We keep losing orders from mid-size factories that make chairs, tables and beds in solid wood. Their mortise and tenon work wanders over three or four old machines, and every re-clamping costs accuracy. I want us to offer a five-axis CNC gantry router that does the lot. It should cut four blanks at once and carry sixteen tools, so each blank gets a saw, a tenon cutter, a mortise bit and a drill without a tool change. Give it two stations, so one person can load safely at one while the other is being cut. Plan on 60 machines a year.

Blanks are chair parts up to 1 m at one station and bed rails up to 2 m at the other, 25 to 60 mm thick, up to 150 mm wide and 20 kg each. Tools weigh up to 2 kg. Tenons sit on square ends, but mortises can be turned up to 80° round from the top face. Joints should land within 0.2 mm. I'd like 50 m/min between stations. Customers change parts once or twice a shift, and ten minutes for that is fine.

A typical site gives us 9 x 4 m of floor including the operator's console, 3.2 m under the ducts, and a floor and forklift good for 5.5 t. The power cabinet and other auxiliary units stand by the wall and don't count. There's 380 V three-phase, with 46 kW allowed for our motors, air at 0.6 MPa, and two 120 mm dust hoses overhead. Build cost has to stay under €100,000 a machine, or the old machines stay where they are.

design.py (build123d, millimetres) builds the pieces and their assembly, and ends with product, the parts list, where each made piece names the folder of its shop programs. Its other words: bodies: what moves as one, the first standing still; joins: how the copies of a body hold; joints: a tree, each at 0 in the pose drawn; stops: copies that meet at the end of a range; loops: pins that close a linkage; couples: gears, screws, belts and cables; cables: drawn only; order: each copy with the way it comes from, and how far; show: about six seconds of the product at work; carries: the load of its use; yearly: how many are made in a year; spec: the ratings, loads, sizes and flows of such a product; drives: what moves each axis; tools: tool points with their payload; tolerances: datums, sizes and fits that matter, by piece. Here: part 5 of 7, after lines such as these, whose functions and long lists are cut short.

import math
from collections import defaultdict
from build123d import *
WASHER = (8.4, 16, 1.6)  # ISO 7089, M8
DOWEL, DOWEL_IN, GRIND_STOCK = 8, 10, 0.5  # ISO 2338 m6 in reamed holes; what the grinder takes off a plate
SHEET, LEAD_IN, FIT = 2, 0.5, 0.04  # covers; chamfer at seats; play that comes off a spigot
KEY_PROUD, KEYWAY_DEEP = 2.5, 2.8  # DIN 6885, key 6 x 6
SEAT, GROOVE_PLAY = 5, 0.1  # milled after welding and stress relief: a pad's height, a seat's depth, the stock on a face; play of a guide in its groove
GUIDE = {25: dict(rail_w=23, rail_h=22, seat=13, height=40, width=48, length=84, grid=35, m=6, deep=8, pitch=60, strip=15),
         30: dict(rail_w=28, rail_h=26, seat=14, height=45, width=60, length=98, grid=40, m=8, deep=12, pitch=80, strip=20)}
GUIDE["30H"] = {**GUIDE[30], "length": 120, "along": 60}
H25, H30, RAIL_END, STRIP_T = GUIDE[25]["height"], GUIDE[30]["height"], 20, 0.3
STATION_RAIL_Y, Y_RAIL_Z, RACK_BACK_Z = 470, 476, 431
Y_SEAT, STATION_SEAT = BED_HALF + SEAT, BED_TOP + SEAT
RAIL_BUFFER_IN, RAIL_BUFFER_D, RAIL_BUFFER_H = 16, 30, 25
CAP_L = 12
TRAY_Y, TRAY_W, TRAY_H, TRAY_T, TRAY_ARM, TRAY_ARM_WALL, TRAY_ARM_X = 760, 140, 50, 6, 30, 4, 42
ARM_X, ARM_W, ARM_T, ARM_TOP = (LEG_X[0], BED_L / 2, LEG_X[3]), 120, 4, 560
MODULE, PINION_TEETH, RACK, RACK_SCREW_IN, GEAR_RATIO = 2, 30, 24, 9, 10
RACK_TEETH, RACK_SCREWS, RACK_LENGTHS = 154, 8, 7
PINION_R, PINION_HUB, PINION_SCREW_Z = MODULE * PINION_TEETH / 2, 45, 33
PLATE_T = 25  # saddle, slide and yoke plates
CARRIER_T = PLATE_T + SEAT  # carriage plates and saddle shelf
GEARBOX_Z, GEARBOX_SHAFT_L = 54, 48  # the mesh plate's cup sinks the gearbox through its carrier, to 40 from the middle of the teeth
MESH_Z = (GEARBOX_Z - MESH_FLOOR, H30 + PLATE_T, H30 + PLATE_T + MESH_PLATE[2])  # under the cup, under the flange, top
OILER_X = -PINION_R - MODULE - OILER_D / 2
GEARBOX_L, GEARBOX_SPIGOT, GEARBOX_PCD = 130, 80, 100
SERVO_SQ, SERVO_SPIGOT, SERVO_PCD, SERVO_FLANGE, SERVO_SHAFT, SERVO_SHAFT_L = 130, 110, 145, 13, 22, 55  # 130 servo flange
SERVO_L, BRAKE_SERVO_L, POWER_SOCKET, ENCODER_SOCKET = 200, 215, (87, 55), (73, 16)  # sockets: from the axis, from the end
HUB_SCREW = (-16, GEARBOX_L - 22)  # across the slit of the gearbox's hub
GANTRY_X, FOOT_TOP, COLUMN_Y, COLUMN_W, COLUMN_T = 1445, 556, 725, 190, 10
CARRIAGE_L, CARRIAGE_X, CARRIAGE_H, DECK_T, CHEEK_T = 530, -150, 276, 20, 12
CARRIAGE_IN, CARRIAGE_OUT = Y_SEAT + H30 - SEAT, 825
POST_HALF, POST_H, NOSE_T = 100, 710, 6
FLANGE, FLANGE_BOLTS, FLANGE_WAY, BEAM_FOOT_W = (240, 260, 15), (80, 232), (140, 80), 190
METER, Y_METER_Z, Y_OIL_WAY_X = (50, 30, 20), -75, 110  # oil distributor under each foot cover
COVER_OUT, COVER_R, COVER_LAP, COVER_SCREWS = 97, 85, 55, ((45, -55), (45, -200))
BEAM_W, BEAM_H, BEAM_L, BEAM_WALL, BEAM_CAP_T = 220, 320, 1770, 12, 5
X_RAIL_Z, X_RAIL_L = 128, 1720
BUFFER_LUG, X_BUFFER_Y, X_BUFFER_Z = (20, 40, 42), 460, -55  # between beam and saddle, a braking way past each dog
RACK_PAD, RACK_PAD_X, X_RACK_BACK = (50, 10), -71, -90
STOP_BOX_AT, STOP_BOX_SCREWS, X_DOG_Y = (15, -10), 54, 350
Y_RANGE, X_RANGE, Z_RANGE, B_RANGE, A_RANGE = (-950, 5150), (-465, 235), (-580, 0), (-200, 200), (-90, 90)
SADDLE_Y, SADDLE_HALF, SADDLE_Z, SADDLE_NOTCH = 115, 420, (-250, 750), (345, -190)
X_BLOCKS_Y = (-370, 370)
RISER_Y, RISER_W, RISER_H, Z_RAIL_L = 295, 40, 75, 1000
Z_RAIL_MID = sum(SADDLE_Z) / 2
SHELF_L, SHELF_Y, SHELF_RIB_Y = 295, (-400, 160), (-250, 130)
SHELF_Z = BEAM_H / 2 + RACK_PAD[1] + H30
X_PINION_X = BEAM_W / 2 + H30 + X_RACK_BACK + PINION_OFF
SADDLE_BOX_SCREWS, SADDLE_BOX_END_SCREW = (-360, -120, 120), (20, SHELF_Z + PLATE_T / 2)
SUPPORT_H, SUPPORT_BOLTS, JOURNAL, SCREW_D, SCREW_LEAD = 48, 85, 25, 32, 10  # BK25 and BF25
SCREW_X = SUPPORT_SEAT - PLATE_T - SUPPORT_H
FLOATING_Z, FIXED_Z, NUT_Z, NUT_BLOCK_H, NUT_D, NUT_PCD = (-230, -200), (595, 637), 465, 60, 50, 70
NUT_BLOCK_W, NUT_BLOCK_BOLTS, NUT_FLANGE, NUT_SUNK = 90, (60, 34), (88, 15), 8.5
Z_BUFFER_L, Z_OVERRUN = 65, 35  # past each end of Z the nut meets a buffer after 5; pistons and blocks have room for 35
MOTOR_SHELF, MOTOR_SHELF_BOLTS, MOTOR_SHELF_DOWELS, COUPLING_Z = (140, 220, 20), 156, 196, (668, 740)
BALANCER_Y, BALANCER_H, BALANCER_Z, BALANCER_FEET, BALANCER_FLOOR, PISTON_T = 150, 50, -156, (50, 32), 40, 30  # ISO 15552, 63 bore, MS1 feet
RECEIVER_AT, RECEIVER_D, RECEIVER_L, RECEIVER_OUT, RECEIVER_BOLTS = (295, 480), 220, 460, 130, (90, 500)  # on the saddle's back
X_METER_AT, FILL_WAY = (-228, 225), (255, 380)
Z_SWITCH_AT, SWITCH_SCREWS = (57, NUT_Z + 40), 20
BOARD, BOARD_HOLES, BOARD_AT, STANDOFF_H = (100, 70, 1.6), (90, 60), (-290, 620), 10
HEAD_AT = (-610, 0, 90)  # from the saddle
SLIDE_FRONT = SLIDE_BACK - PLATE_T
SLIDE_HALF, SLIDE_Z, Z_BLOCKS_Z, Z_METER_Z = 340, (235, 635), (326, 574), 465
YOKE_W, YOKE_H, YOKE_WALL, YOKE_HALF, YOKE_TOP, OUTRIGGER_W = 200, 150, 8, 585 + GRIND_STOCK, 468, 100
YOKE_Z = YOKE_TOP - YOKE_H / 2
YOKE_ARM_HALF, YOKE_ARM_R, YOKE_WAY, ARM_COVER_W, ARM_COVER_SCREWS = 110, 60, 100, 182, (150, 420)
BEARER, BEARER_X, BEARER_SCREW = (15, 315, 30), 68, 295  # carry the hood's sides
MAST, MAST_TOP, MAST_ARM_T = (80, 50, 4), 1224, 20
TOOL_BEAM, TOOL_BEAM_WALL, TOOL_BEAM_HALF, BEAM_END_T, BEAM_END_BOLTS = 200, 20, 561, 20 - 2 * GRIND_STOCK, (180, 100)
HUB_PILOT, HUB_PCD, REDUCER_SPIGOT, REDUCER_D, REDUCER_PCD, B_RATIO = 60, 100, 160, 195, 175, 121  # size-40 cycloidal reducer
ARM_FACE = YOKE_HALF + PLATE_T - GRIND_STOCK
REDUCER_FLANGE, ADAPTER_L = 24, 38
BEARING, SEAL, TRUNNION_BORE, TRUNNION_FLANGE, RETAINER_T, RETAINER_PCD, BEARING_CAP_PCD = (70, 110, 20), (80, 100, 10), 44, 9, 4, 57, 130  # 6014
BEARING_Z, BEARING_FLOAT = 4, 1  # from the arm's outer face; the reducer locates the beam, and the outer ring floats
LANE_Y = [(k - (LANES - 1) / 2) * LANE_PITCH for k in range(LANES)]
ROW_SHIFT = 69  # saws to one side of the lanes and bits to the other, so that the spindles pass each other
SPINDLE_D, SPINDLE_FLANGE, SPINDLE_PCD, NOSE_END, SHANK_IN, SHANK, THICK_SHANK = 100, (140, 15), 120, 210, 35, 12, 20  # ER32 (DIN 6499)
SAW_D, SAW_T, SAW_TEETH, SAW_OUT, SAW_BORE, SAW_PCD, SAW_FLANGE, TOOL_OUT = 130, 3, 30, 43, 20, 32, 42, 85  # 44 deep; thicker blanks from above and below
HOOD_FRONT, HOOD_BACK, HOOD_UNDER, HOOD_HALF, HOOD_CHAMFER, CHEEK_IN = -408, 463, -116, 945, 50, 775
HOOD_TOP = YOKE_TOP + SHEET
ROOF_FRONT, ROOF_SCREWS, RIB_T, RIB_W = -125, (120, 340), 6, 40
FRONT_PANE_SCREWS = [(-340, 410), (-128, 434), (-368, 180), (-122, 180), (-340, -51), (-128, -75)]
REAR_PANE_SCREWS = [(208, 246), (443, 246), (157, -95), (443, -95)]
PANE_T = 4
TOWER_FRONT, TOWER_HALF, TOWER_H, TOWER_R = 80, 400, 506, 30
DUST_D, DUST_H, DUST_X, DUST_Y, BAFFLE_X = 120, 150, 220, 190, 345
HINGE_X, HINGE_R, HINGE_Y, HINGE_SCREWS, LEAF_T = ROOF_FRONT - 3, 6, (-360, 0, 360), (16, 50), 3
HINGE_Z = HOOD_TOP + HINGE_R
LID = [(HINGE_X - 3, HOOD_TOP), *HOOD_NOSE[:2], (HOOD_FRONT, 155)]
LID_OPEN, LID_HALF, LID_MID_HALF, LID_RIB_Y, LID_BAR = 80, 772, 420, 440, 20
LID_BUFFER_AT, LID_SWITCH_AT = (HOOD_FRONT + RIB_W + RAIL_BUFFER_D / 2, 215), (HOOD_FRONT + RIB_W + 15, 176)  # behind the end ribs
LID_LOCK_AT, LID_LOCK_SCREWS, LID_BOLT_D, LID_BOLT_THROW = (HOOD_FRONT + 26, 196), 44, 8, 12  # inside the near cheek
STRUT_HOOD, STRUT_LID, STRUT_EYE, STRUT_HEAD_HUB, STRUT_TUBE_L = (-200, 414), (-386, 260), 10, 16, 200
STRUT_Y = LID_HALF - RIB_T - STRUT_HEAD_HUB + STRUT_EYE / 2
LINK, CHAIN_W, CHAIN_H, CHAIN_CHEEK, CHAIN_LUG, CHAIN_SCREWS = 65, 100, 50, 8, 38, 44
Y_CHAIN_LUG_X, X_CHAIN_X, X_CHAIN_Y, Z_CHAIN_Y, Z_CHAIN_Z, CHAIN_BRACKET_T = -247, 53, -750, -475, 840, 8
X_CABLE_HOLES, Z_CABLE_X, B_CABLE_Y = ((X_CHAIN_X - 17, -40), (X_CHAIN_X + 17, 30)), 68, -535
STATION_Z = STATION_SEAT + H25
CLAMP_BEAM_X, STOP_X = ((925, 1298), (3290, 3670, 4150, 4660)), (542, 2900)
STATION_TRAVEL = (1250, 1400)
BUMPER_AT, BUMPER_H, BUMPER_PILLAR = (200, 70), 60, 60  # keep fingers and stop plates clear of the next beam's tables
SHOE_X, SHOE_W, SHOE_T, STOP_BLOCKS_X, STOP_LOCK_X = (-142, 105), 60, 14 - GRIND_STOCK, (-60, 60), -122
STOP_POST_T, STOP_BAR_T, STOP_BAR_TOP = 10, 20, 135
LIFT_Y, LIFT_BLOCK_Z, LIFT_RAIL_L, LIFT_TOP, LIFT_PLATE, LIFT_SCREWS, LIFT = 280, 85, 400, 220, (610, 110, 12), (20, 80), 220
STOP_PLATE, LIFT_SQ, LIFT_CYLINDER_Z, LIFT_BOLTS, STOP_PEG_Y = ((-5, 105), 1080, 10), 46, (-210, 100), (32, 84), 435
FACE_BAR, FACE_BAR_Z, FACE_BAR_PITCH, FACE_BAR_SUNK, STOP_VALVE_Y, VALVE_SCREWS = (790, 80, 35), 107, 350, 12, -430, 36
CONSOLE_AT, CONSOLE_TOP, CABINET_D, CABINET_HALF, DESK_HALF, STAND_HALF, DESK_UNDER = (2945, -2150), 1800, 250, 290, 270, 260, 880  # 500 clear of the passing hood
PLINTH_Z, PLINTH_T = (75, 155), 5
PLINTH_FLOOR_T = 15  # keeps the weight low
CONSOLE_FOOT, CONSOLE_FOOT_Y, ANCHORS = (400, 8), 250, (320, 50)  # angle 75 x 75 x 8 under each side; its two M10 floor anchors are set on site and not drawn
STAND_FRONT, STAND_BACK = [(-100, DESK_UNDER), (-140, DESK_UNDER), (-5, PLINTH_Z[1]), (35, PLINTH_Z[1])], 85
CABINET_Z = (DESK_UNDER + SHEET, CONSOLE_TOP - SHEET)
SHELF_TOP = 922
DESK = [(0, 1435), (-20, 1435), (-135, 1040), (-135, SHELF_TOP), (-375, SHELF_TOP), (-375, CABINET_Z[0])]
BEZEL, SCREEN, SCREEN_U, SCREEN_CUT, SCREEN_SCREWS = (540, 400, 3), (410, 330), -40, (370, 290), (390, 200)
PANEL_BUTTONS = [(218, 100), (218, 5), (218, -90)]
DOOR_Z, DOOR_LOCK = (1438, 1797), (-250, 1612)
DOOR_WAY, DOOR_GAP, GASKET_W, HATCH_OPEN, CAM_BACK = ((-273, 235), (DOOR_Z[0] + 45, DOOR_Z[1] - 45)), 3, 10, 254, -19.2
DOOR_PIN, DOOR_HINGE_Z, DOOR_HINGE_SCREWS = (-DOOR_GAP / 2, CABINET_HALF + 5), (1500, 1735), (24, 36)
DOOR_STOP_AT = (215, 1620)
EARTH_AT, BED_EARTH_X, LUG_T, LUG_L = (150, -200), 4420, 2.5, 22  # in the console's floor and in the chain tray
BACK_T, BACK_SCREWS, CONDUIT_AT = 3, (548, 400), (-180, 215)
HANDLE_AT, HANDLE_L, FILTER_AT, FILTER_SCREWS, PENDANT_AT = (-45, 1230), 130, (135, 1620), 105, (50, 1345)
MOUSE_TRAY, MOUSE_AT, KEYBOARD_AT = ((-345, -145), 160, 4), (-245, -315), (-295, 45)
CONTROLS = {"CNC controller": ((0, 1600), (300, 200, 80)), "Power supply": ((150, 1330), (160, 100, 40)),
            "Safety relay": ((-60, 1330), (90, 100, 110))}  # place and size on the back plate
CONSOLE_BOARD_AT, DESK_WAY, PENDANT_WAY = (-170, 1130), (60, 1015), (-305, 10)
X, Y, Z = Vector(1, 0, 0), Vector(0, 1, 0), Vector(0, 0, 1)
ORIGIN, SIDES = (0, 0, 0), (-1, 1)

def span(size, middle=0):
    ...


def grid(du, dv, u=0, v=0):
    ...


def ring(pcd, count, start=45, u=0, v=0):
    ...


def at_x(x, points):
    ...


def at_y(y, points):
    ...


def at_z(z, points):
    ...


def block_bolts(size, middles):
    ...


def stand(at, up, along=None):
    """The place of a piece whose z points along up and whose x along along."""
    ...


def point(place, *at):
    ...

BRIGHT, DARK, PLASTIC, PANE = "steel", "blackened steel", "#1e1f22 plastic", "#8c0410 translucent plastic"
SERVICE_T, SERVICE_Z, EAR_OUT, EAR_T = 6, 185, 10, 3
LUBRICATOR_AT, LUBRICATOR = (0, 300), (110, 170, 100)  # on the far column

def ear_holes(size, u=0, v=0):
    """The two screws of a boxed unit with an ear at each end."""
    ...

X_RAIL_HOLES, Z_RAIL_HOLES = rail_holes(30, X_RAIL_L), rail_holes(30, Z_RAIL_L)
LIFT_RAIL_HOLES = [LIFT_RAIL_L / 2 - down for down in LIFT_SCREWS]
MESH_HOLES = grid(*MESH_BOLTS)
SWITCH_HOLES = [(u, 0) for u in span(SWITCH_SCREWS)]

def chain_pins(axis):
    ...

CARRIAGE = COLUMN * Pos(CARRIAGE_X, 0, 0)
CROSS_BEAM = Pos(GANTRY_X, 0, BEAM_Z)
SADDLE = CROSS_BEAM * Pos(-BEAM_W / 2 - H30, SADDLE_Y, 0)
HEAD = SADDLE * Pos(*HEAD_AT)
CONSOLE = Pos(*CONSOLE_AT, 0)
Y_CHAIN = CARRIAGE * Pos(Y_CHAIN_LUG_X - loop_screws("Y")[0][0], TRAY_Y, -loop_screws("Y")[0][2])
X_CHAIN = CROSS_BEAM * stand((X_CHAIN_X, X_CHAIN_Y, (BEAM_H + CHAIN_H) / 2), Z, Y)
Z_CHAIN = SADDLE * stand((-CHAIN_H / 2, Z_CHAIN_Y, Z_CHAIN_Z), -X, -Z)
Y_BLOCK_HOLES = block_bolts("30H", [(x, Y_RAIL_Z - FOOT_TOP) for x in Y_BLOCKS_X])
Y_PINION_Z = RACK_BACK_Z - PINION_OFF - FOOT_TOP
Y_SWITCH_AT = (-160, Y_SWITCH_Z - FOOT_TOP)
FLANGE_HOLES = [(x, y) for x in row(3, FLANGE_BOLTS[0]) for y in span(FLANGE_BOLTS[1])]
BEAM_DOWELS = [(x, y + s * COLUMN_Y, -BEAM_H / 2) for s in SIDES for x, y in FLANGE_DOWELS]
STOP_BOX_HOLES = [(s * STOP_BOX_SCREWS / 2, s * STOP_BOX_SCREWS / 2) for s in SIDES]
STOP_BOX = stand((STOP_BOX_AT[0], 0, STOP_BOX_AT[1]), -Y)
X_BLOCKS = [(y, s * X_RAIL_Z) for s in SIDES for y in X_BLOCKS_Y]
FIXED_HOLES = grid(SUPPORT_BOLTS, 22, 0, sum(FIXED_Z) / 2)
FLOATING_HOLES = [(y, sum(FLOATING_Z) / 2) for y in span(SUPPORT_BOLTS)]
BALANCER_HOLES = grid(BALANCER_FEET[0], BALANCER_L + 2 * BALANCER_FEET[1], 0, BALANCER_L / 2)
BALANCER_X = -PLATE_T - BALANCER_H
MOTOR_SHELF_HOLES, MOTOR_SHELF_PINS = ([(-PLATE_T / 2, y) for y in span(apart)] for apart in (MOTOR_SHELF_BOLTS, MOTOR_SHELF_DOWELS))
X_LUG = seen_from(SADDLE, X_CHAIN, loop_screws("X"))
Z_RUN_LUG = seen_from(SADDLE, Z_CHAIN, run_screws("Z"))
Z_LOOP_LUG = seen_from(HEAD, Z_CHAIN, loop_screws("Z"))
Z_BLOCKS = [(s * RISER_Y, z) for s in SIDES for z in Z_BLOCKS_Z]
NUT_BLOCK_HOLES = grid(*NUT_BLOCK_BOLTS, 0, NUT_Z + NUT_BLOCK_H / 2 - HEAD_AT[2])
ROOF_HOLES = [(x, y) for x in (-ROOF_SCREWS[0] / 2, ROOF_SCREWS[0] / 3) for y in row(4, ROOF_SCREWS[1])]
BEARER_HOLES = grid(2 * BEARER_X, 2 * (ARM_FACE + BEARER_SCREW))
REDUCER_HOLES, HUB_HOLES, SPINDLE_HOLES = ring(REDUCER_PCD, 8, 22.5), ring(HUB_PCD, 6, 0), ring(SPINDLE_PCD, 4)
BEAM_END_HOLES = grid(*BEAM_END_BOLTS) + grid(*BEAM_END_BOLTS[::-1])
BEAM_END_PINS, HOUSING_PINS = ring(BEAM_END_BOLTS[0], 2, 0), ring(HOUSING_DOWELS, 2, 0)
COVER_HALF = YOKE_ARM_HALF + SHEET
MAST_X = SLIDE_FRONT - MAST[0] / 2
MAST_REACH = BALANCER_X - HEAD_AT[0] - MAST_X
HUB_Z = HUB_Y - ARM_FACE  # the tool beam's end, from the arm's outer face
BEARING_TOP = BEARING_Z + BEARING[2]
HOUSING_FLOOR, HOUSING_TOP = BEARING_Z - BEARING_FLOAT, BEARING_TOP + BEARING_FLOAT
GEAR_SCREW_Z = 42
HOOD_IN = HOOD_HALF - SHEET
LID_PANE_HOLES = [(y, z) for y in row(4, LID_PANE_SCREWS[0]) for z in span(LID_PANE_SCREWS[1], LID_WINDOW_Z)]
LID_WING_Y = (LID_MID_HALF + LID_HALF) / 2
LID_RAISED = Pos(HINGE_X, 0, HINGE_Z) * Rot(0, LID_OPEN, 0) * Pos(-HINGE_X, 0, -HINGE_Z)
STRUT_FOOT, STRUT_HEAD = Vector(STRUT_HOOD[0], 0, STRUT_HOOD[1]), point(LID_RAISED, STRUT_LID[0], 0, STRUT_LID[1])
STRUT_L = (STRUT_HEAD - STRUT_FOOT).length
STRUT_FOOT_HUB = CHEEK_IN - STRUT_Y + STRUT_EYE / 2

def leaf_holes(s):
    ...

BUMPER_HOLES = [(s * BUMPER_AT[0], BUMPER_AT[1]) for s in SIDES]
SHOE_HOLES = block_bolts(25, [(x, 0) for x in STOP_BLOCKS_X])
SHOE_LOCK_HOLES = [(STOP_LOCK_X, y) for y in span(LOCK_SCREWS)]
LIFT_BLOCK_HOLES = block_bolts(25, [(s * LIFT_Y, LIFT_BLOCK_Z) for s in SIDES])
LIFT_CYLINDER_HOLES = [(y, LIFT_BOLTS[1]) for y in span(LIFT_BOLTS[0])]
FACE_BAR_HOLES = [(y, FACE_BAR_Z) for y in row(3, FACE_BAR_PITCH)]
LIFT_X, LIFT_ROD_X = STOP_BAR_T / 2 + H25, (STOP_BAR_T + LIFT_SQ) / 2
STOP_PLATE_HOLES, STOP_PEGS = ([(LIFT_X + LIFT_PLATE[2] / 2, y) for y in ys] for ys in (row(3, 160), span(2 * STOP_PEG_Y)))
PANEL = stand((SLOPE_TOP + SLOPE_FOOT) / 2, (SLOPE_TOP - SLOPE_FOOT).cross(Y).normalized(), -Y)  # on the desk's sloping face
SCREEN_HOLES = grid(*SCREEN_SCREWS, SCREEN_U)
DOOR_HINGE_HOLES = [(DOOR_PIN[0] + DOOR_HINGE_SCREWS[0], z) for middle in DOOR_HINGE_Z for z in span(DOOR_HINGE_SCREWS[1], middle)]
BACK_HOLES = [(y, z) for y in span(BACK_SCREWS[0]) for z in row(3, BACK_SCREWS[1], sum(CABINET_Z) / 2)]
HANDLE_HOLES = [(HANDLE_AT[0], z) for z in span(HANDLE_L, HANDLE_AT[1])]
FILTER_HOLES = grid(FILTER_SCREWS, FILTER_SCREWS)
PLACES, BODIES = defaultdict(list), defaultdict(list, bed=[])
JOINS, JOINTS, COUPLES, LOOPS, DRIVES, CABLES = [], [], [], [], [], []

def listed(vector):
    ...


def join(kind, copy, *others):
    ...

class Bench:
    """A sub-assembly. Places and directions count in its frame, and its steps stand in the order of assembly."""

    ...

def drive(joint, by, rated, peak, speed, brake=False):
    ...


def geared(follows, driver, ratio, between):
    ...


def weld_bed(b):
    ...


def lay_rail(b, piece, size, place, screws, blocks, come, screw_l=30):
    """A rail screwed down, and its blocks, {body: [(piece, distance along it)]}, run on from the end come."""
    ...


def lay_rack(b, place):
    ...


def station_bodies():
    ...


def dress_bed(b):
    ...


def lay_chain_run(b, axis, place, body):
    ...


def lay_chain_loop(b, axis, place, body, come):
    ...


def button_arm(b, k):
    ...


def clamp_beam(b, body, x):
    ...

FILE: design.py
def stop_carriage(b, body, x, faced):
    stop, lift = Bench(body, Pos(x, 0, STATION_Z), body), f"{body} plate"
    bar = stop.put("Stop bar")
    for s in SIDES:
        post = stop.put("Stop post", Pos(0, s * STATION_RAIL_Y, 0), Y * s, weld=[bar])
        stop.put("Stop shoe", Pos(0, s * STATION_RAIL_Y, 0), -Z, weld=[bar, post])
    for piece, out in (("Bumper pillar", 0), ("Station bumper", BUMPER_PILLAR)):
        stop.several(piece, [stand(at, X) for at in at_x(STOP_BAR_T / 2 + out, BUMPER_HOLES)], X)
    stop.put("Brake valve", Pos(0, STOP_VALVE_Y, STOP_BAR_TOP))
    stop.screws(4, 20, [(0, y, STOP_BAR_TOP + 12) for y in span(VALVE_SCREWS, STOP_VALVE_Y)], Z)
    cylinder = stop.unit({"Lift cylinder": body, "Lift rod": lift}, Pos(LIFT_ROD_X, 0, 0), X)
    stop.screws(6, 60, at_x(LIFT_ROD_X + LIFT_SQ / 2, LIFT_CYLINDER_HOLES), X)
    slide = Bench(lift, stop.frame, lift)
    slide.put("Lift plate", Pos(LIFT_X, 0, LIFT_TOP))
    for s in SIDES:
        guide = slide.within(stand((LIFT_X, s * LIFT_Y, LIFT_TOP - LIFT_RAIL_L / 2), -X, Z))
        guide.step([guide.copy("Lift rail"), guide.copy("Lift block", Pos(LIFT_BLOCK_Z - LIFT_TOP + LIFT_RAIL_L / 2, 0, 0), body)], Z)
        guide.screws(6, 25, [(u, 0, GUIDE[25]["seat"]) for u in LIFT_RAIL_HOLES], Z)
    stop.mount(slide, X)
    stop.screws(6, 20, at_x(7 - STOP_BAR_T / 2, LIFT_BLOCK_HOLES), -X)
    if faced:
        stop.put("Face bar", Pos(-STOP_BAR_T / 2, 0, 0), -X)
        seat = FACE_BAR_SUNK - STOP_BAR_T / 2 - FACE_BAR[2]
        stop.several("Washer M8", [stand(at, -X) for at in at_x(seat, FACE_BAR_HOLES)], -X, 40)
        stop.screws(8, 40, at_x(seat - WASHER[2], FACE_BAR_HOLES), -X)
    b.mount(stop, Z, 500)
    heads = [(u, v + s * STATION_RAIL_Y) for s in SIDES for u, v in SHOE_HOLES + SHOE_LOCK_HOLES * (s < 0)]
    b.within(stop.frame, body).screws(6, 20, at_z(SHOE_T, heads), Z, reach=300)
    top = b.within(stop.frame * Pos(0, 0, LIFT_TOP), lift)
    top.put("Stop plate")
    top.screws(6, 20, at_z(STOP_PLATE[2], STOP_PLATE_HOLES), Z)
    top.screws(6, 25, at_z(0, STOP_PEGS), -Z)
    top.nuts(6, at_z(STOP_PLATE[2], STOP_PEGS), Z)
    top.screws(8, 25, [(LIFT_ROD_X, 0, STOP_PLATE[2])], Z)
    stop.joint(f"{body} lift", "slide", body, lift, (LIFT_ROD_X, 0, 0), Z, (0, LIFT))
    drive(f"{body} lift", cylinder, 750, 750, 300)


def stations(b):
    """Beams and stops are pushed along by hand, the farthest first, and held by their rail brakes."""
    # each slides either way as far as its neighbour lets it; the range is the shift of the whole station
    stops, beams = station_bodies()
    brake = {body: next(c for c in BODIES[body] if c.startswith("Rail brake")) for body, _ in stops + beams}
    for k, travel in enumerate(STATION_TRAVEL):
        ahead = {}
        for body, x in [item for item in beams if item[1] in CLAMP_BEAM_X[k]][::-1] + [stops[k]]:
            b.joint(f"set {body}", "slide", "bed", body, (x, -STATION_RAIL_Y, STATION_SEAT), X, (0, travel),
                    holds_by=[brake[body], "Station rail-1"], **({"after": dict(ahead)} if ahead else {}))
            ahead[f"set {body}"] = travel
    for k, (body, x) in enumerate(stops):
        stop_carriage(b, body, x, k == 0)
    for body, x in beams:
        clamp_beam(b, body, x)


def rack_drive(b, name, axis, place, rack):
    """Pinion, gearbox and servo on their slotted plate. The x of place is the axis' direction of travel."""
    d, pinion_body, rotor_body = Bench(f"{name} drive", place, b.body), f"{name} pinion", f"{name} rotor"
    box, motor = Pos(0, 0, GEARBOX_Z), Pos(0, 0, GEARBOX_Z + GEARBOX_L)
    gap = point(place.inverse() * PLACES["Rack"][rack - 1], 0, RACK - MODULE, 0)
    roll = math.degrees(1 / gap.Y)
    mesh = Rot(0, 0, math.copysign(90, gap.Y) - gap.X * roll)
    _, output, hub = d.step([d.copy("Gearbox", box), d.copy("Gearbox output", box * mesh, pinion_body), d.copy("Gearbox input", box, rotor_body)], Z)
    pinion = d.within(mesh, pinion_body).put("Pinion", come=-Z)
    d.within(mesh, pinion_body).screws(6, 8, [(SERVO_SHAFT / 2 + KEY_PROUD + 8, 0, PINION_SCREW_Z)], X, "Set")
    d.put("Mesh plate", come=-Z)
    d.screws(6, 16, at_z(MESH_Z[0] + 6, ring(GEARBOX_PCD, 4)), -Z)
    d.put("Pinion oiler", Pos(OILER_X, 0, 0), -Z)
    servo = d.unit({"Servo motor": b.body, "Servo rotor": rotor_body}, motor)
    d.within(motor).screws(8, 25, at_z(SERVO_FLANGE, ring(SERVO_PCD, 4)), Z)
    d.within(box, rotor_body).screws(5, 16, [(HUB_SCREW[0], 6, HUB_SCREW[1])], Y, reach=SERVO_SQ)
    join("press", pinion, output)  # shrunk on warm
    join("clamp", hub, servo[1])
    on = Bench(b.name, place, b.body, b.steps)
    on.mount(d, Z, 500)
    on.screws(10, 35, at_z(MESH_Z[2], MESH_HOLES), Z)
    d.joint(pinion_body, "hinge", b.body, pinion_body, (0, 0, GEARBOX_Z), Z)
    d.joint(rotor_body, "hinge", b.body, rotor_body, (0, 0, GEARBOX_Z + GEARBOX_L), Z)
    geared(pinion_body, axis, roll, [pinion, f"Rack-{rack}"])
    geared(rotor_body, pinion_body, GEAR_RATIO, [hub, output])
    return servo


def fit_distributor(b, place):
    on = b.within(place)
    on.put("Oil distributor", travel=100)
    on.screws(4, 8, at_z(EAR_T, ear_holes(METER)), Z)


def column(b, s):
    side = "Near" if s < 0 else "Far"
    c = Bench(f"{side.lower()} column", CARRIAGE, "gantry")
    plate = c.put("Carriage plate", Pos(0, s * (CARRIAGE_IN + CARRIER_T / 2), 0) * Rot(0, 0, 90 - 90 * s))
    deck = c.put(f"{side} deck", Pos(0, s * CARRIAGE_IN, -DECK_T / 2) * Rot(90 - 90 * s, 0, 0), weld=[plate])
    outer = Pos(0, s * CARRIAGE_OUT, 0) * Rot(0, 0, 90 + 90 * s)
    for x in span(CARRIAGE_L - CHEEK_T):
        c.put("Foot cheek", outer * Pos(x, 0, 0), -Z, 300, weld=[plate, deck])
    post = c.within(Pos(-CARRIAGE_X, s * COLUMN_Y, 0))
    walls = [post.put("Column back", Pos(POST_HALF - COLUMN_T / 2, 0, 0), weld=[deck]), post.put("Column web", Pos(COLUMN_T / 2 - POST_HALF, 0, 0), weld=[deck])]
    nose = post.put(f"{side} nose", come=-X, weld=[deck, walls[1]])
    for k in SIDES:
        walls.append(post.put("Column pump side" if s + k == 2 else "Column side", Pos(0, k * (COLUMN_W - COLUMN_T) / 2, 0), Y * k, weld=[deck, nose, *walls[:2]]))
    post.put("Column flange", Pos(0, 0, POST_H), weld=walls)
    fit_distributor(c, stand((0, s * (CARRIAGE_IN + CARRIER_T), Y_METER_Z), Y * s))
    if s > 0:
        switch = c.within(stand(at_y(CARRIAGE_IN, [Y_SWITCH_AT])[0], -Y))
        switch.put("Home switch")
        switch.screws(4, 20, at_z(12, SWITCH_HOLES), Z)
        post.put("Lubricator", stand(at_y(COLUMN_W / 2, [LUBRICATOR_AT])[0], Y), Y)
        post.screws(4, 8, at_y(COLUMN_W / 2 + EAR_T, ear_holes(LUBRICATOR, *LUBRICATOR_AT)), Y)
    on = b.within(CARRIAGE, "gantry")
    on.mount(c, Y * s)
    on.screws(8, 35, at_y(s * (CARRIAGE_IN + CARRIER_T), Y_BLOCK_HOLES), Y * s)
    place = CARRIAGE * stand((0, s * Y_SEAT, Y_PINION_Z), Y * s)
    rack = min(range(2 * RACK_LENGTHS), key=lambda k: (PLACES["Rack"][k].position - place.position).length) + 1
    servo = rack_drive(on, f"Y {side.lower()}", "Y", place, rack)
    cover = Bench(f"{side.lower()} foot cover", CARRIAGE * outer, "gantry")
    wrap = cover.put("Foot cover")
    for k in SIDES:
        cover.put("Foot cover end", Pos(k * (CARRIAGE_L + SHEET) / 2, 0, 0), X * k, weld=[wrap])
    on.mount(cover, Y * s)
    for k in SIDES:
        on.within(outer).screws(5, 12, at_x(k * (CARRIAGE_L / 2 + SHEET), COVER_SCREWS), X * k, "Button")
    return servo


def gantry(b):
    b.joint("Y", "slide", "bed", "gantry", (CARRIAGE.position.X, -Y_SEAT, Y_RAIL_Z), X, Y_RANGE)
    servos = [column(b, s) for s in SIDES]
    drive("Y", servos[0], 4300, 12900, 940, True)
    beam = Bench("cross beam", CROSS_BEAM, "gantry")
    box = beam.put("Cross beam")
    for s in SIDES:
        beam.put("Beam cap", Pos(0, s * (BEAM_L + BEAM_CAP_T) / 2 - BEAM_CAP_T / 2, 0), Y * s, weld=[box])
    beam.put("Rack pad", Pos(RACK_PAD_X, 0, BEAM_H / 2), weld=[box])
    for s in SIDES:
        beam.put("Beam foot", Pos(0, s * COLUMN_Y, -BEAM_H / 2), -Z, weld=[box])
        beam.put("X rail pad", stand((-BEAM_W / 2, 0, s * X_RAIL_Z), -X), -X, weld=[box])
        beam.put("Switch dog", stand((-BEAM_W / 2, s * X_DOG_Y, 0), -X), -X, weld=[box])
        beam.put("Buffer lug", stand((-BEAM_W / 2, s * X_BUFFER_Y, X_BUFFER_Z), -X), -X, weld=[box])
    for s in SIDES:
        beam.put("Gantry buffer", stand((-(BEAM_W + H30) / 2, s * (X_BUFFER_Y - BUFFER_LUG[0] / 2), X_BUFFER_Z), Y * -s), Y * -s, 60)
    on = b.within(CROSS_BEAM, "gantry")
    on.mount(beam)
    on.screws(10, 35, [(x, y + s * COLUMN_Y, -BEAM_H / 2 - SEAT - FLANGE[2]) for s in SIDES for x, y in FLANGE_HOLES], -Z)
    on.dowels(30, [(x, y, z + BEAM_WALL) for x, y, z in BEAM_DOWELS], -Z, box)
    for s in SIDES:
        lay_rail(on, "X rail", 30, stand((-BEAM_W / 2 - SEAT, 0, s * X_RAIL_Z), -X), X_RAIL_HOLES, {"saddle": [("Axis block", SADDLE_Y + y) for y in X_BLOCKS_Y]}, 1)
        stop = on.within(Pos(0, s * (BEAM_L / 2 + BEAM_CAP_T), 0) * STOP_BOX * Rot(90 + 90 * s, 0, 45 + 45 * s))
        stop.unit(dict.fromkeys(("Stop button box", "Stop button lid", "Stop button disc", "Emergency stop button"), "gantry"))
        stop.screws(4, 45, at_z(40, STOP_BOX_HOLES), Z)
    caps = grid(X_RAIL_L + CAP_L, 2 * X_RAIL_Z)
    on.several("Rail cap", [stand(at, -X) for at in at_x(-BEAM_W / 2, caps)], -X)
    on.screws(5, 30, at_x(-BEAM_W / 2 - 20, caps), -X)
    lay_rack(on, stand((X_RACK_BACK, 0, BEAM_H / 2 + RACK_PAD[1]), Z, -Y))
    lay_chain_run(b, "X", X_CHAIN, "gantry")
    lay_chain_loop(b, "Y", Y_CHAIN, "gantry", Z)


def fit_board(b, place):
    on, corners = b.within(place), grid(*BOARD_HOLES)
    on.several("Board pillar", [Pos(*at) for at in corners], Z, 30)
    on.put("Sensor board", Pos(0, 0, STANDOFF_H), Z, 50)
    on.screws(3, 6, at_z(STANDOFF_H + BOARD[2], corners), Z)

def saddle(b):
    s = Bench("saddle", SADDLE, "saddle")
    s.joint("X", "slide", "gantry", "saddle", (H30, 0, X_RAIL_Z), Y, X_RANGE)
    s.joint("Z", "slide", "saddle", "slide", (-PLATE_T - RISER_H, RISER_Y, NUT_Z), Z, Z_RANGE)
    plate = s.put("Saddle plate")
    for k in SIDES:
        s.put("Rail riser", Pos(-PLATE_T, k * RISER_Y, Z_RAIL_MID), -X, weld=[plate])
    shelf = s.put("Saddle shelf", Pos(0, 0, SHELF_Z), X, weld=[plate])
    s.put("Buffer lug", stand((0, 0, X_BUFFER_Z), X), X, weld=[plate])
    s.put("Pinion guard", Pos(X_PINION_X, 0, SHELF_Z), -Z, weld=[shelf])
    for y in SHELF_RIB_Y:
        s.put("Saddle rib", Pos(0, y, SHELF_Z + CARRIER_T), X, 400, weld=[plate, shelf])
    s.put("X chain bracket", Pos(0, *X_LUG[0][1:]), X, weld=[plate])
    s.put("Z chain anchor", Pos(0, Z_CHAIN_Y, Z_RUN_LUG[0][2]), X, weld=[plate])
    for place in (stand(ORIGIN, X), stand((-PLATE_T, *Z_SWITCH_AT), -X, Z)):
        s.within(place).put("Home switch")
        s.within(place).screws(4, 20, at_z(12, SWITCH_HOLES), Z)
    fit_board(s, stand((0, *BOARD_AT), X))
    fit_distributor(s, stand((-PLATE_T, *X_METER_AT), -X, Z))
    for k in SIDES:
        lay_rail(s, "Z rail", 30, stand((-PLATE_T - RISER_H, k * RISER_Y, Z_RAIL_MID), -X, Z), Z_RAIL_HOLES,
                 {"slide": [("Axis block", z + HEAD_AT[2] - Z_RAIL_MID) for z in Z_BLOCKS_Z]}, 1, 25)

    screw = Bench("Z screw", SADDLE * Pos(SCREW_X, 0, 0), "saddle")
    shaft, nut = screw.step([screw.copy("Ball screw", body="Z screw"), screw.copy("Ball nut", Pos(0, 0, NUT_Z), "slide")], Z)
    carrier = screw.within(Pos(0, 0, NUT_Z), "slide")
    carrier.put("Nut block", travel=300)
    carrier.screws(8, 20, at_z(NUT_SUNK - NUT_FLANGE[1], ring(NUT_PCD, 4)), -Z)
    for piece, z, way in (("Fixed support", FIXED_Z[0] - Z_BUFFER_L, Z), ("Floating support", FLOATING_Z[1], -Z)):
        end = Bench(f"{piece.lower()} with buffer", screw.frame, "saddle")
        join("glue", end.put(piece), end.put("Z buffer", Pos(0, 0, z), -way))
        screw.mount(end, way, 300)
    turning = screw.within(Pos(), "Z screw")
    turning.put("Screw lock nut")
    coupling = turning.put("Coupling")
    s.mount(screw, -X)
    s.screws(10, 80, at_x(SCREW_X - 11, FIXED_HOLES + FLOATING_HOLES), -X)
    s.put("Motor shelf", Pos(SCREW_X, 0, SADDLE_Z[1]))
    s.screws(10, 35, at_z(SADDLE_Z[1] + MOTOR_SHELF[2], MOTOR_SHELF_HOLES), Z)
    s.dowels(30, at_z(SADDLE_Z[1] - DOWEL_IN, MOTOR_SHELF_PINS), Z, plate)
    for k in SIDES:
        balancer = s.within(Pos(BALANCER_X, k * BALANCER_Y, BALANCER_Z))
        balancer.unit({"Balance cylinder": "saddle", "Balance rod": "slide"}, come=-X)
        balancer.screws(8, 25, at_x(BALANCER_H - 5, BALANCER_HOLES), -X)

    on = b.within(SADDLE, "saddle")
    on.mount(s, [Z * 50, -X * 500])
    on.screws(8, 30, at_x(-PLATE_T, block_bolts(30, X_BLOCKS)), -X)
    servo = rack_drive(on, "X", "X", SADDLE * stand((X_PINION_X, 0, SHELF_Z - H30), Z, Y), 2 * RACK_LENGTHS + 1)
    drive("X", servo, 2150, 6450, 940, True)
    lay_chain_loop(b, "X", X_CHAIN, "saddle", Z)
    lay_chain_run(b, "Z", Z_CHAIN, "saddle")
    box = Bench("saddle box", SADDLE, "saddle")
    wrap = box.put("Saddle box")
    box.put("Saddle box mouth", Pos(0, SHELF_Y[0] - SHEET / 2, 0), -Y, weld=[wrap])
    box.put("Saddle box end", Pos(0, SHELF_Y[1] + SHEET / 2, 0), Y, weld=[wrap])
    box.put("Grommet 50", Pos(Z_CABLE_X, 0, SADDLE_Z[1]))
    box.put("Grommet 18", stand(at_y(SHELF_Y[1] + SHEET, [FILL_WAY])[0], Y), Y)
    on.mount(box, Z, 800)
    on.screws(5, 12, [(SHELF_L + SHEET, y, SHELF_Z + PLATE_T / 2) for y in SADDLE_BOX_SCREWS], X, "Button")
    for k, y in zip(SIDES, SHELF_Y):
        on.screws(5, 12, at_y(y + k * SHEET, [SADDLE_BOX_END_SCREW]), Y * k, "Button")
    on.put("Air receiver", Pos(RECEIVER_OUT, *RECEIVER_AT) * Rot(0, 0, 180), X)
    on.screws(8, 20, at_x(4, grid(*RECEIVER_BOLTS, *RECEIVER_AT)), X)
    motor = on.within(Pos(SCREW_X, 0, SADDLE_Z[1] + MOTOR_SHELF[2]))
    servo = motor.unit({"Brake servo motor": "saddle", "Brake servo rotor": "Z screw"})
    motor.screws(8, 30, at_z(SERVO_FLANGE, ring(SERVO_PCD, 4)), Z)
    join("clamp", coupling, shaft, servo[1])  # the bought hubs' slits and screws are not drawn
    motor.joint("Z screw", "hinge", "saddle", "Z screw", ORIGIN, Z)
    geared("Z screw", "Z", -360 / SCREW_LEAD, [shaft, nut])
    drive("Z", servo, 5400, 16000, 500, True)  # the low part of the stroke is for the blanks' ends: over the tables the controller keeps the head up


def tool_beam():
    t = Bench("tool beam", HEAD, "tool beam")
    t.put("Tool beam")
    rows = [(ROW_SHIFT, -X, ("Saw arbor", "Tenon cutter")), (-ROW_SHIFT, -Z, ("Mortise bit", "Dowel drill"))]
    for k, (y, up, tools) in enumerate((lane + shift, up, tools) for shift, up, tools in rows for lane in LANE_Y):
        rotor, seat = f"spindle {k + 1}", t.within(stand((0, y, 0), up, Y))
        pair = seat.unit({"Spindle motor": t.body, "Spindle rotor": rotor}, travel=400)
        face = TOOL_BEAM / 2 + SPINDLE_FLANGE[1]
        seat.screws(8, 25, at_z(face - 6, SPINDLE_HOLES), Z)
        seat.put("Spindle ring", stand((0, 0, -TOOL_BEAM / 2), -Z), -Z)
        seat.screws(8, 30, at_z(-face, SPINDLE_HOLES), -Z)
        for tool, s in zip(tools, (1, -1)):
            nose = seat.within(stand((0, 0, s * NOSE_END), Z * s), rotor)
            chuck = "Wide collet" if tool in rows[0][2] else "Collet", "Collet nut" if s > 0 else "Left-hand collet nut"
            holder, _, cutter = map(nose.put, (*chuck, tool))
            join("clamp", holder, cutter)  # the nut closes the collet in its taper, with no screw across a slit
            if tool == "Saw arbor":
                nose.put("Saw blade", Pos(0, 0, SAW_OUT))
                nose.screws(4, 12, at_z(SAW_OUT + SAW_T, ring(SAW_PCD, 4)), Z, "Countersunk")
        seat.joint(rotor, "hinge", t.body, rotor, ORIGIN, Z)
        drive(rotor, pair, 1.9, 2.8, 18000 * 6)
    for s in SIDES:
        end = t.within(stand((0, s * TOOL_BEAM_HALF, 0), Y * s))
        plate = end.put("Tool beam end")
        end.dowels(30, at_z(BEAM_END_T - 30, BEAM_END_PINS), Z, plate)
        end.screws(8, 25, at_z(BEAM_END_T - 9, BEAM_END_HOLES), Z)
    return t


def head(b):
    yoke = Bench("yoke", HEAD, "slide")
    cross = yoke.put("Yoke tube", Pos(0, 0, YOKE_Z))
    outriggers = [yoke.put("Outrigger", Pos(YOKE_W / 2, s * BALANCER_Y, YOKE_Z), X, weld=[cross]) for s in SIDES]
    plate = yoke.put("Slide plate", Pos(SLIDE_FRONT, 0, 0), X, weld=outriggers)
    for s, outrigger in zip(SIDES, outriggers):
        cheek = yoke.put("Yoke arm", Pos(0, s * YOKE_HALF, 0) * Rot(0, 0, 90 - 90 * s), Y * s, weld=[cross])
        for k in SIDES:
            yoke.put("Hood bearer", Pos(k * BEARER_X, s * ARM_FACE, YOKE_TOP) * Rot(0, 0, 90 - 90 * s), Y * s, weld=[cheek])
        mast = yoke.put("Mast", Pos(MAST_X, s * BALANCER_Y, YOKE_TOP), weld=[outrigger, plate])
        arm = yoke.put("Mast arm", Pos(MAST_X, s * BALANCER_Y, MAST_TOP), weld=[mast])
        yoke.put("Mast gusset", Pos(SLIDE_FRONT, s * BALANCER_Y, MAST_TOP), X, weld=[mast, arm])
    fit_distributor(yoke, stand((SLIDE_FRONT, 0, Z_METER_Z), -X))
    yoke.several("Yoke grommet 50", [stand((YOKE_W / 2, y, YOKE_Z), X) for y in (Z_CHAIN_Y, B_CABLE_Y)], X, 60)
    for s in SIDES:
        yoke.put("Yoke grommet 100", stand((0, s * ARM_FACE, YOKE_Z), Y * s), Y * s, 60)
    on = b.within(HEAD, "slide")
    on.mount(yoke, [Z * 50, -X * 600])
    on.screws(8, 35, at_x(SLIDE_FRONT, block_bolts(30, Z_BLOCKS)), -X)
    on.screws(10, 40, at_x(SLIDE_FRONT, NUT_BLOCK_HOLES), -X)
    on.several("Rod nut", [Pos(MAST_X + MAST_REACH, s * BALANCER_Y, MAST_TOP + MAST_ARM_T) for s in SIDES])
    on.joint("B", "hinge", "slide", "tool beam", (0, -ARM_FACE, 0), Y, B_RANGE)
    on.mount(tool_beam(), -X, 600)

    near = on.within(stand((0, -ARM_FACE, 0), -Y))
    _, output = near.unit({"Reducer case": "slide", "Reducer output": "tool beam"})
    near.within(Pos(), "tool beam").screws(10, 70, at_z(24, HUB_HOLES), Z)
    near.put("Motor adapter", Pos(0, 0, REDUCER_FLANGE))
    near.screws(8, 80, at_z(REDUCER_FLANGE + ADAPTER_L, REDUCER_HOLES), Z)
    motor = near.within(Pos(0, 0, REDUCER_FLANGE + ADAPTER_L) * Rot(0, 0, 90))
    aside = Bench("B motor", motor.frame, "B rotor")
    servo = aside.unit({"Brake servo motor": "slide", "Brake servo rotor": "B rotor"})
    gear = aside.put("Reducer input gear", Pos(0, 0, -REDUCER_FLANGE - ADAPTER_L), -Z)
    aside.screws(6, 6, [(SERVO_SHAFT / 2 + KEY_PROUD + 6, 0, GEAR_SCREW_Z - REDUCER_FLANGE - ADAPTER_L)], X, "Set")
    motor.mount(aside)
    motor.screws(8, 30, at_z(SERVO_FLANGE, ring(SERVO_PCD, 4)), Z)
    motor.joint("B rotor", "hinge", "slide", "B rotor", ORIGIN, -Z)
    geared("B rotor", "B", B_RATIO, [gear, output])
    drive("B", servo, 410, 1030, 145, True)  # the reducer's ratings

    far = on.within(stand((0, ARM_FACE, 0), Y))
    turning = far.within(Pos(), "tool beam")
    trunnion = turning.put("Trunnion")
    turning.screws(10, 25, at_z(HUB_Z + TRUNNION_FLANGE, HUB_HOLES), Z)
    housing = far.put("Bearing housing")
    far.screws(8, 40, at_z(HOUSING_TOP, REDUCER_HOLES), Z)
    join("press", far.put("Lip seal", Pos(0, 0, HOUSING_FLOOR - SEAL[2])), housing)
    rings = far.unit({"Bearing inner ring": "tool beam", "Bearing outer ring": "slide"}, Pos(0, 0, BEARING_Z))
    join("press", rings[0], trunnion)
    for bench, piece, pcd, z in ((turning, "Bearing retainer", RETAINER_PCD, BEARING_TOP), (far, "Bearing cap", BEARING_CAP_PCD, HOUSING_TOP)):
        bench.put(piece, Pos(0, 0, z))
        bench.screws(5, 12, at_z(z + RETAINER_T, ring(pcd, 4)), Z, "Button")
    far.dowels(30, at_z(-DOWEL_IN, HOUSING_PINS), Z, cheek)
    join("press", turning.put("Cable sleeve"), trunnion)
    for s, end in zip(SIDES, ("Motor cover end", "Arm cover end")):
        place = Pos(0, s * YOKE_HALF, 0) * Rot(0, 0, 90 - 90 * s)
        cover = Bench(end.removesuffix(" end").lower(), HEAD * place, "slide")
        cover.put(end, Pos(0, ARM_COVER_W, 0), Y, weld=[cover.put("Arm cover")])
        on.mount(cover, Y * s)
        for k in SIDES:
            on.within(place).screws(5, 12, [(k * COVER_HALF, PLATE_T / 2, z) for z in ARM_COVER_SCREWS], X * k, "Button")


def hood(b):
    h = Bench("hood", HEAD, "slide")
    roof = h.put("Hood roof", Pos(0, 0, YOKE_TOP))
    for s in SIDES:
        side = h.put("Hood side", Pos(0, s * (HOOD_HALF - SHEET / 2), 0), Y * s, weld=[roof])
        cheek = h.put("Hood cheek", Pos(0, s * (HOOD_IN + CHEEK_IN) / 2, 0), -X, 400, weld=[roof, side])
        h.put("Cheek rim", Pos(0, s * (CHEEK_IN + RIB_T / 2), 0), Y * -s, weld=[cheek])
        h.put("Hood back", Pos(HOOD_BACK - SHEET / 2, s * HOOD_IN, 0) * Rot(0, 0, 90 - 90 * s), X, weld=[roof, side])
    tower = h.put("Tower", Pos(0, 0, HOOD_TOP), weld=[roof])
    baffle = h.put("Tower baffle", Pos(BAFFLE_X, 0, HOOD_TOP), X, weld=[tower])
    top = h.put("Tower top", Pos(0, 0, HOOD_TOP + TOWER_H), weld=[tower, baffle])
    for s in SIDES:
        h.put("Dust port", Pos(DUST_X, s * DUST_Y, HOOD_TOP + TOWER_H + SHEET), weld=[top])
    h.put("Z chain bracket", Pos(Z_LOOP_LUG[0][0], Z_CHAIN_Y, HOOD_TOP), weld=[roof])
    for s in SIDES:
        for pane, screws, shift in (("Front window", FRONT_PANE_SCREWS, 340), ("Rear window", REAR_PANE_SCREWS, -50)):
            h.put(pane, Pos(0, s * (HOOD_IN - PANE_T / 2), 0), [Y * -s * 30, X * shift, -Z * 700])
            h.screws(5, 12, at_y(s * HOOD_HALF, screws), Y * s, "Button")
            h.nuts(5, at_y(s * (HOOD_IN - PANE_T), screws), Y * -s)

        buffer = h.within(stand(at_y(s * CHEEK_IN, [LID_BUFFER_AT])[0], Y * -s))
        buffer.put("Lid buffer")
        buffer.screws(6, 35, [(0, 0, RAIL_BUFFER_H)], Z)
    switch = h.within(stand(at_y(-CHEEK_IN, [LID_SWITCH_AT])[0], Y, Z))
    switch.put("Lid switch")
    switch.screws(4, 20, at_z(12, SWITCH_HOLES), Z)
    lock = h.within(stand(at_y(-CHEEK_IN - RIB_T, [LID_LOCK_AT])[0], -Y, Z))
    solenoid = lock.unit({"Lid lock": "slide", "Lid bolt": "lid bolt"}, come=[Z * 20, -Y * 340, -X * 500])
    lock.screws(4, 16, [(u, 0, 12) for u in span(LID_LOCK_SCREWS)], Z, "Button")
    lock.joint("lid bolt", "slide", "slide", "lid bolt", ORIGIN, -Z, (0, LID_BOLT_THROW), after={"lid": -LID_OPEN})
    drive("lid bolt", solenoid, 5, 5, 100)
    lid = Bench("lid", HEAD * LID_RAISED, "lid")
    middle = lid.put("Lid middle")
    wings = [lid.put("Lid wing", Pos(0, s * LID_WING_Y, 0), Y * s, weld=[middle]) for s in SIDES]
    lid.put("Lid bar", Pos(HOOD_FRONT + SHEET + LID_BAR / 2, 0, LID[-1][1] + LID_BAR / 2), -Z, weld=[middle, *wings])
    for s, wing in zip(SIDES, wings):
        for y in (LID_RIB_Y, LID_HALF - RIB_T / 2):
            lid.put("Lid rib", Pos(0, s * y, 0), Y * s, 400, weld=[wing])
    lid.put("Lid stiffener", Pos(LID[0][0] - 2 * LID_BAR, 0, YOKE_TOP - LID_BAR / 2), -Z, 400, weld=[middle])
    lid.put("Lid window", Pos(HOOD_FRONT + SHEET, 0, 0), X, 300)
    lid.screws(5, 12, at_x(HOOD_FRONT, LID_PANE_HOLES), -X, "Button")
    lid.nuts(5, at_x(HOOD_FRONT + SHEET + PANE_T, LID_PANE_HOLES), X)
    for y in HINGE_Y:
        knuckle = Pos(HINGE_X, y, HINGE_Z)
        h.step([h.copy("Hinge fixed leaf", knuckle), h.copy("Hinge lid leaf", LID_RAISED * knuckle, "lid")], Z)
    raised = h.within(LID_RAISED, "lid")
    for bench, s in ((h, 1), (raised, -1)):
        if bench is raised:
            raised.mount(lid, [-Z * 5, -X * 300])
        bench.screws(5, 12, at_z(HOOD_TOP + LEAF_T, leaf_holes(s)), Z, "Button")
        bench.nuts(5, at_z(YOKE_TOP, leaf_holes(s)), -Z)
    h.joint("lid", "hinge", "slide", "lid", (HINGE_X, 0, HINGE_Z), Y, (-LID_OPEN, 0), holds_by=["Strut tube-1", "Strut rod-1"])  # shut, its weight holds it
    along = (STRUT_FOOT - STRUT_HEAD).normalized()
    for s, side in zip(SIDES, ("near", "far")):
        tube_body, rod_body = f"{side} strut", f"{side} strut rod"
        strut = h.within(stand(STRUT_HEAD + Y * s * STRUT_Y, along, (Y * s).cross(along)))
        strut.unit({"Strut tube": tube_body, "Strut rod": rod_body}, come=-Y, travel=100)
        strut.put("Strut foot pin", stand((0, STRUT_FOOT_HUB - STRUT_EYE / 2, STRUT_L), -Y), -Y, 60)
        strut.within(Pos(), "lid").put("Strut head pin", stand((0, STRUT_HEAD_HUB - STRUT_EYE / 2, 0), -Y), -Y, 60)
        strut.joint(tube_body, "hinge", "lid", tube_body, ORIGIN, Y)
        strut.joint(rod_body, "slide", tube_body, rod_body, (0, 0, STRUT_TUBE_L), Z, (-100, 0))
        LOOPS.append({"between": [rod_body, "slide"], "at": strut.spot((0, 0, STRUT_L)), "axis": listed(Y)})
    on = b.within(HEAD, "slide")
    on.mount(h, Z, 1400)
    on.screws(6, 12, at_z(HOOD_TOP, ROOF_HOLES + BEARER_HOLES), Z, "Button")
    lay_chain_loop(b, "Z", Z_CHAIN, "slide", -X)


def console(b):
    c = Bench("console", CONSOLE)  # it is anchored to the floor by itself, but is listed with the bed
    floor = c.put("Plinth floor", Pos(0, 0, PLINTH_Z[0]))
    for s in SIDES:
        c.put("Console foot", Pos(0, s * CONSOLE_FOOT_Y, 0) * Rot(0, 0, 90 - 90 * s), -Z, weld=[floor])
    skirts = [c.put("Plinth skirt", Pos(0, 0, (sum(PLINTH_Z) + PLINTH_FLOOR_T - PLINTH_T) / 2) * Rot(turn, 0, 0), weld=[floor]) for turn in (0, 180)]
    plinth = c.put("Plinth top", Pos(0, 0, PLINTH_Z[1] - PLINTH_T), weld=skirts)
    walls = [c.put("Stand front", weld=[plinth]), c.put("Stand back", Pos(STAND_BACK, 0, 0), weld=[plinth])]
    walls += [c.put("Stand side", Pos(0, s * (STAND_HALF - SHEET / 2), 0), Y * s, weld=[plinth, *walls]) for s in SIDES]
    deck = c.put("Console floor", Pos(0, 0, DESK_UNDER), weld=walls)
    c.put("Desk gusset", come=-X, travel=400, weld=[deck, walls[0]])
    shell = Bench("cabinet", CONSOLE)
    cabinet = shell.put("Cabinet")
    for nut in shell.several("Clinch nut", [stand(at, -X) for at in at_x(CABINET_D - SHEET, BACK_HOLES)], -X, 40):
        join("press", nut, cabinet)
    c.mount(shell)
    join("weld", cabinet, deck)
    c.put("Cabinet top", Pos(0, 0, CABINET_Z[1]), weld=[cabinet])
    desk = c.put("Desk", weld=[deck, cabinet])
    sides = [c.put("Desk side", Pos(0, s * (DESK_HALF - SHEET / 2), 0), Y * s, weld=[desk, deck, cabinet]) for s in SIDES]
    tray = c.put("Mouse tray", Pos(0, -DESK_HALF, SHELF_TOP), -Y, weld=sides[:1])
    c.put("Console handle", stand(at_y(DESK_HALF, [HANDLE_AT])[0], Y, Z), Y)
    c.screws(5, 12, at_y(DESK_HALF - SHEET, HANDLE_HOLES), -Y, "Button")
    c.put("Cable hook", stand(at_y(-DESK_HALF, HANDLE_HOLES)[0], -Y, Z), -Y)
    c.screws(5, 12, at_y(SHEET - DESK_HALF, HANDLE_HOLES[:1]), Y, "Button")
    c.put("Grommet 50", stand((STAND_BACK, *CONDUIT_AT), X), X)
    c.put("Grommet 18", stand((DESK[2][0], *DESK_WAY), -X), -X)
    c.put("Grommet 18", stand((*PENDANT_WAY, DESK_UNDER), -Z), -Z)
    panel = c.within(PANEL)
    panel.put("Bezel")
    panel.put("Screen", Pos(SCREEN_U, 0, BEZEL[2]))
    panel.screws(4, 12, at_z(-SHEET, SCREEN_HOLES), -Z, "Button")
    for piece, at in zip(("Off button", "On button", "Console stop button"), at_z(BEZEL[2], PANEL_BUTTONS)):
        panel.put(piece, Pos(*at))
    panel.several("Panel nut", [stand(at, -Z) for at in at_z(-SHEET, PANEL_BUTTONS)], -Z, 60)
    hatch = Bench("hatch", CONSOLE, "hatch")
    door = hatch.put("Cabinet hatch", Pos(-DOOR_GAP, 0, 0))
    for z in DOOR_HINGE_Z:
        join("weld", hatch.unit({"Hatch hinge door leaf": "hatch", "Hatch hinge fixed leaf": "bed"}, Pos(*DOOR_PIN, z), X)[0], door)
    join("glue", hatch.put("Hatch gasket", Pos(-DOOR_GAP, 0, 0), X), door)
    lock = hatch.within(stand((-DOOR_GAP - SHEET, *DOOR_LOCK), -X))
    barrel = lock.unit({"Hatch lock": "hatch", "Lock spindle": "hatch lock"})
    lock.put("Panel nut", stand((0, 0, -SHEET), -Z), -Z)
    c.mount(hatch, -X)
    c.screws(5, 12, at_y(CABINET_HALF + LEAF_T, DOOR_HINGE_HOLES), Y, "Button")
    c.nuts(5, at_y(CABINET_HALF - SHEET, DOOR_HINGE_HOLES), -Y)
    c.put("Hatch stop", stand(at_y(CABINET_HALF, [DOOR_STOP_AT])[0], Y), Y)
    c.nuts(6, at_y(CABINET_HALF - SHEET, [DOOR_STOP_AT]), -Y)
    latch = Bench(c.name, lock.frame, "hatch lock", c.steps)
    cam = latch.put("Lock cam", come=[-Z * 30, X * 100, -Z * 2 * CABINET_D])
    latch.screws(5, 10, [(0, 0, CAM_BACK)], -Z, "Button", 2 * CABINET_D)
    c.joint("hatch", "hinge", "bed", "hatch", (*DOOR_PIN, DOOR_HINGE_Z[0]), -Z, (0, HATCH_OPEN), after={"hatch lock": 90}, holds_by=[cam, cabinet])
    latch.joint("hatch lock", "hinge", "hatch", "hatch lock", ORIGIN, Z, (0, 90), holds_by=barrel)
    fan = c.within(stand(at_y(-CABINET_HALF, [FILTER_AT])[0], -Y))
    fan.put("Filter fan")
    fan.screws(4, 16, at_z(8, FILTER_HOLES), Z, "Button")
    fan.nuts(4, at_z(-SHEET, FILTER_HOLES), -Z)
    earth = c.within(Pos(*EARTH_AT, DESK_UNDER))
    earth.screws(6, 12, [ORIGIN], -Z, "Button")
    earth.put("Earth lug", Pos(0, 0, SHEET), travel=40)
    earth.nuts(6, [(0, 0, SHEET + LUG_T)], Z)

    back = Bench("console back", CONSOLE * Pos(CABINET_D, 0, 0))
    back.put("Cabinet back")
    for piece, (at, size) in CONTROLS.items():
        back.put(piece, stand((0, *at), -X, -Y), -X)
        back.screws(4, 12, at_x(BACK_T, ear_holes(size, *at)), X, "Button")
        back.nuts(4, at_x(-EAR_T, ear_holes(size, *at)), -X)
    fit_board(back, stand((0, *CONSOLE_BOARD_AT), -X, -Y))
    c.mount(back, X)
    c.screws(4, 10, at_x(CABINET_D + BACK_T, BACK_HOLES), X, "Button")
    pendant = Bench("pendant", CONSOLE * stand(at_y(-CABINET_HALF, [PENDANT_AT])[0], -Y))
    join("glue", pendant.put("Handwheel pendant"), magnet := pendant.put("Pendant magnet", come=-Z))
    c.mount(pendant, -Y)
    join("magnet", magnet, cabinet)
    join("rests", c.put("Keyboard", Pos(*KEYBOARD_AT, SHELF_TOP), travel=60), desk)
    mat = c.put("Mouse mat", Pos(*MOUSE_AT, SHELF_TOP), travel=60)
    join("rests", mat, tray, desk)
    join("rests", c.put("Mouse", Pos(*MOUSE_AT, SHELF_TOP + 3), travel=60), mat)
    b.mount(c, -Y)


TABLES, MACHINE = [], Bench("machine")
for stage in (weld_bed, dress_bed, stations, gantry, saddle, head, hood):
    stage(MACHINE)
for number in range(len(ARM_X)):
    button_arm(MACHINE, number)
console(MACHINE)


# ================================================================ cables and hoses: each is a list of corners, (body, point)
POWER, ENCODER, TRUNK, LEAD, SIGNAL = (9, "#f07818 plastic"), (6, PLASTIC), (13, PLASTIC), (8, PLASTIC), (4.5, PLASTIC)
AIR, CLAMP_AIR, COILED_AIR, CONDUIT = (8, "black rubber"), (6, "#b4b6b4 rubber"), (8, "#f0302c rubber"), (45, "#38383a rubber")
WATER, OIL, SENSOR, BALANCE_AIR, CROSS_AIR = (10, "#38383a rubber"), (4, "#d8d2b4 plastic"), (3, PLASTIC), (16, "black rubber"), (12, "black rubber")
EARTH, BED_EARTH = (4, "#9cc81c plastic"), (7, "#9cc81c plastic")  # 2.5 and 16 mm2
BEND, LOOM_PITCH, GRID_3 = 3.3, 10, [(u, v) for u in (-1, 0, 1) for v in (-1, 0, 1)]  # least bend radius in diameters; lanes of a loom


def headings(corners):
    ways = [(b - a).normalized() for (_, a), (_, b) in zip(corners, corners[1:])]
    return ways[:1] + ways, ways + ways[-1:]


def lay(kind, *stretches, radius=0, on=None):
    """A cable along the stretches, one after the other, with its corners rounded; radius holds everywhere, or on one body."""
    (d, finish), corners, through = kind, sum(stretches, []), []
    room = [(b - a).length / 2 for (_, a), (_, b) in zip(corners, corners[1:])]
    room[0], room[-1] = 1.8 * room[0], 1.8 * room[-1]
    for (body, at), before, after, back, ahead in zip(corners, *headings(corners), [0] + room, room + [0]):
        cut = min(max(BEND * d, radius * (on in (None, body))) * math.tan(math.radians(before.get_angle(after)) / 2), back, ahead)
        for spot, way in ((at - before * cut, before), (at + after * cut, after)):
            if not through or math.dist(through[-1][1], tuple(spot)) > 1:
                through.append([body, listed(spot), listed(way)])
    CABLES.append({"d": d, "finish": finish, "through": through})


def loom(across, *stretches):
    """Cables side by side: gives the corners of the lane (u, v), with u counted along across where it starts."""
    corners = sum(stretches, [])

    def lane(u, v):
        before, after = headings(corners)
        shift, shifted = (across * u + before[0].cross(across) * v) * LOOM_PITCH, []
        for (body, at), a, b in zip(corners, before, after):
            shift -= a * (shift.dot(a + b) / a.dot(a + b))
            shifted.append((body, at + shift))
        return shifted
    return lane


def coil(kind, start, end, turns, phase=0):
    axis = Vector(end) - Vector(start)
    place, square = Plane(start, z_dir=axis).location, grid(2 * BEND * kind[0], 2 * BEND * kind[0])
    return [tuple(point(place, *square[(0, 1, 3, 2)[(k + phase) % 4]], axis.length * k / (4 * turns))) for k in range(int(4 * turns) + 1)]


def through_chain(axis, place, moving, shift=0):
    return [(moving, point(place, u, shift, v)) for u, v in chain_pins(axis)]


def plug(kind, piece, number, body, stub=45):
    """The last two corners of a servo's power or encoder cable."""
    length, place = SERVO_L if piece == "Servo motor" else BRAKE_SERVO_L, PLACES[piece][number - 1]
    out, back = POWER_SOCKET if kind == POWER else ENCODER_SOCKET
    return [(body, point(place, x, 0, length - back)) for x in (POWER_SOCKET[0] + stub + 15 * (kind == ENCODER), out)]

def gantry_looms():
    """Through the Y chain and the far column; two through the cross beam and the X chain; over the Z chain."""
    edge, run_z, lug_z, duct_z = BOX_X + BOX_W / 2, Y_CHAIN.position.Z, CHAIN_H / 2, 85
    feed = loom(-Y, bed((edge, BOX_Y, SERVICE_Z), (edge + 200, BOX_Y, SERVICE_Z), (edge + 200, TRAY_Y, SERVICE_Z), (edge + 60, TRAY_Y, SERVICE_Z), (edge - 20, TRAY_Y, run_z)),
                through_chain("Y", Y_CHAIN, "gantry"),
                post((-330, TRAY_Y, lug_z), (-250, TRAY_Y, duct_z), (-200, TRAY_Y, duct_z), (-130, COLUMN_Y, duct_z), (0, COLUMN_Y, duct_z), (0, COLUMN_Y, 220)))
    climbs = []
    for s, (x, y) in zip(SIDES, X_CABLE_HOLES):
        slant = [(x, y + (BEAM_H / 2 - BEAM_WALL / 2 - z) / math.tan(math.radians(60)), z) for z in (0, (BEAM_H + CHAIN_H) / 2)]
        climbs.append(loom(Y, girder((s * 35, COLUMN_Y, -240), (s * 35, COLUMN_Y, 0), (s * 35, 600, 0), (x, 350, 0), *slant),
                           through_chain("X", X_CHAIN, "saddle", X_CHAIN_X - x)))
    top_x = point(SADDLE.inverse(), *climbs[0](0, 0)[-1][1]).X
    down = loom(-Z, ride(*at_z(X_CHAIN_TOP, [(top_x, -290), (top_x, -190), (70, -190), (70, Z_CHAIN_Y)]), (70, Z_CHAIN_Y, 220), (-CHAIN_H / 2, Z_CHAIN_Y, 220)),
                through_chain("Z", Z_CHAIN, "slide"), hang((Z_CHAIN_END, Z_CHAIN_Y, YOKE_Z), (260, Z_CHAIN_Y, YOKE_Z)))
    return feed, *climbs, down


def beside(u, v):
    """A lane of the Z chain that is reached from the X chain's second loom."""
    return ride((215 - LOOM_PITCH * v, -165 - LOOM_PITCH * v, X_CHAIN_TOP - LOOM_PITCH * u / 2)) + down(u, v)[2:]
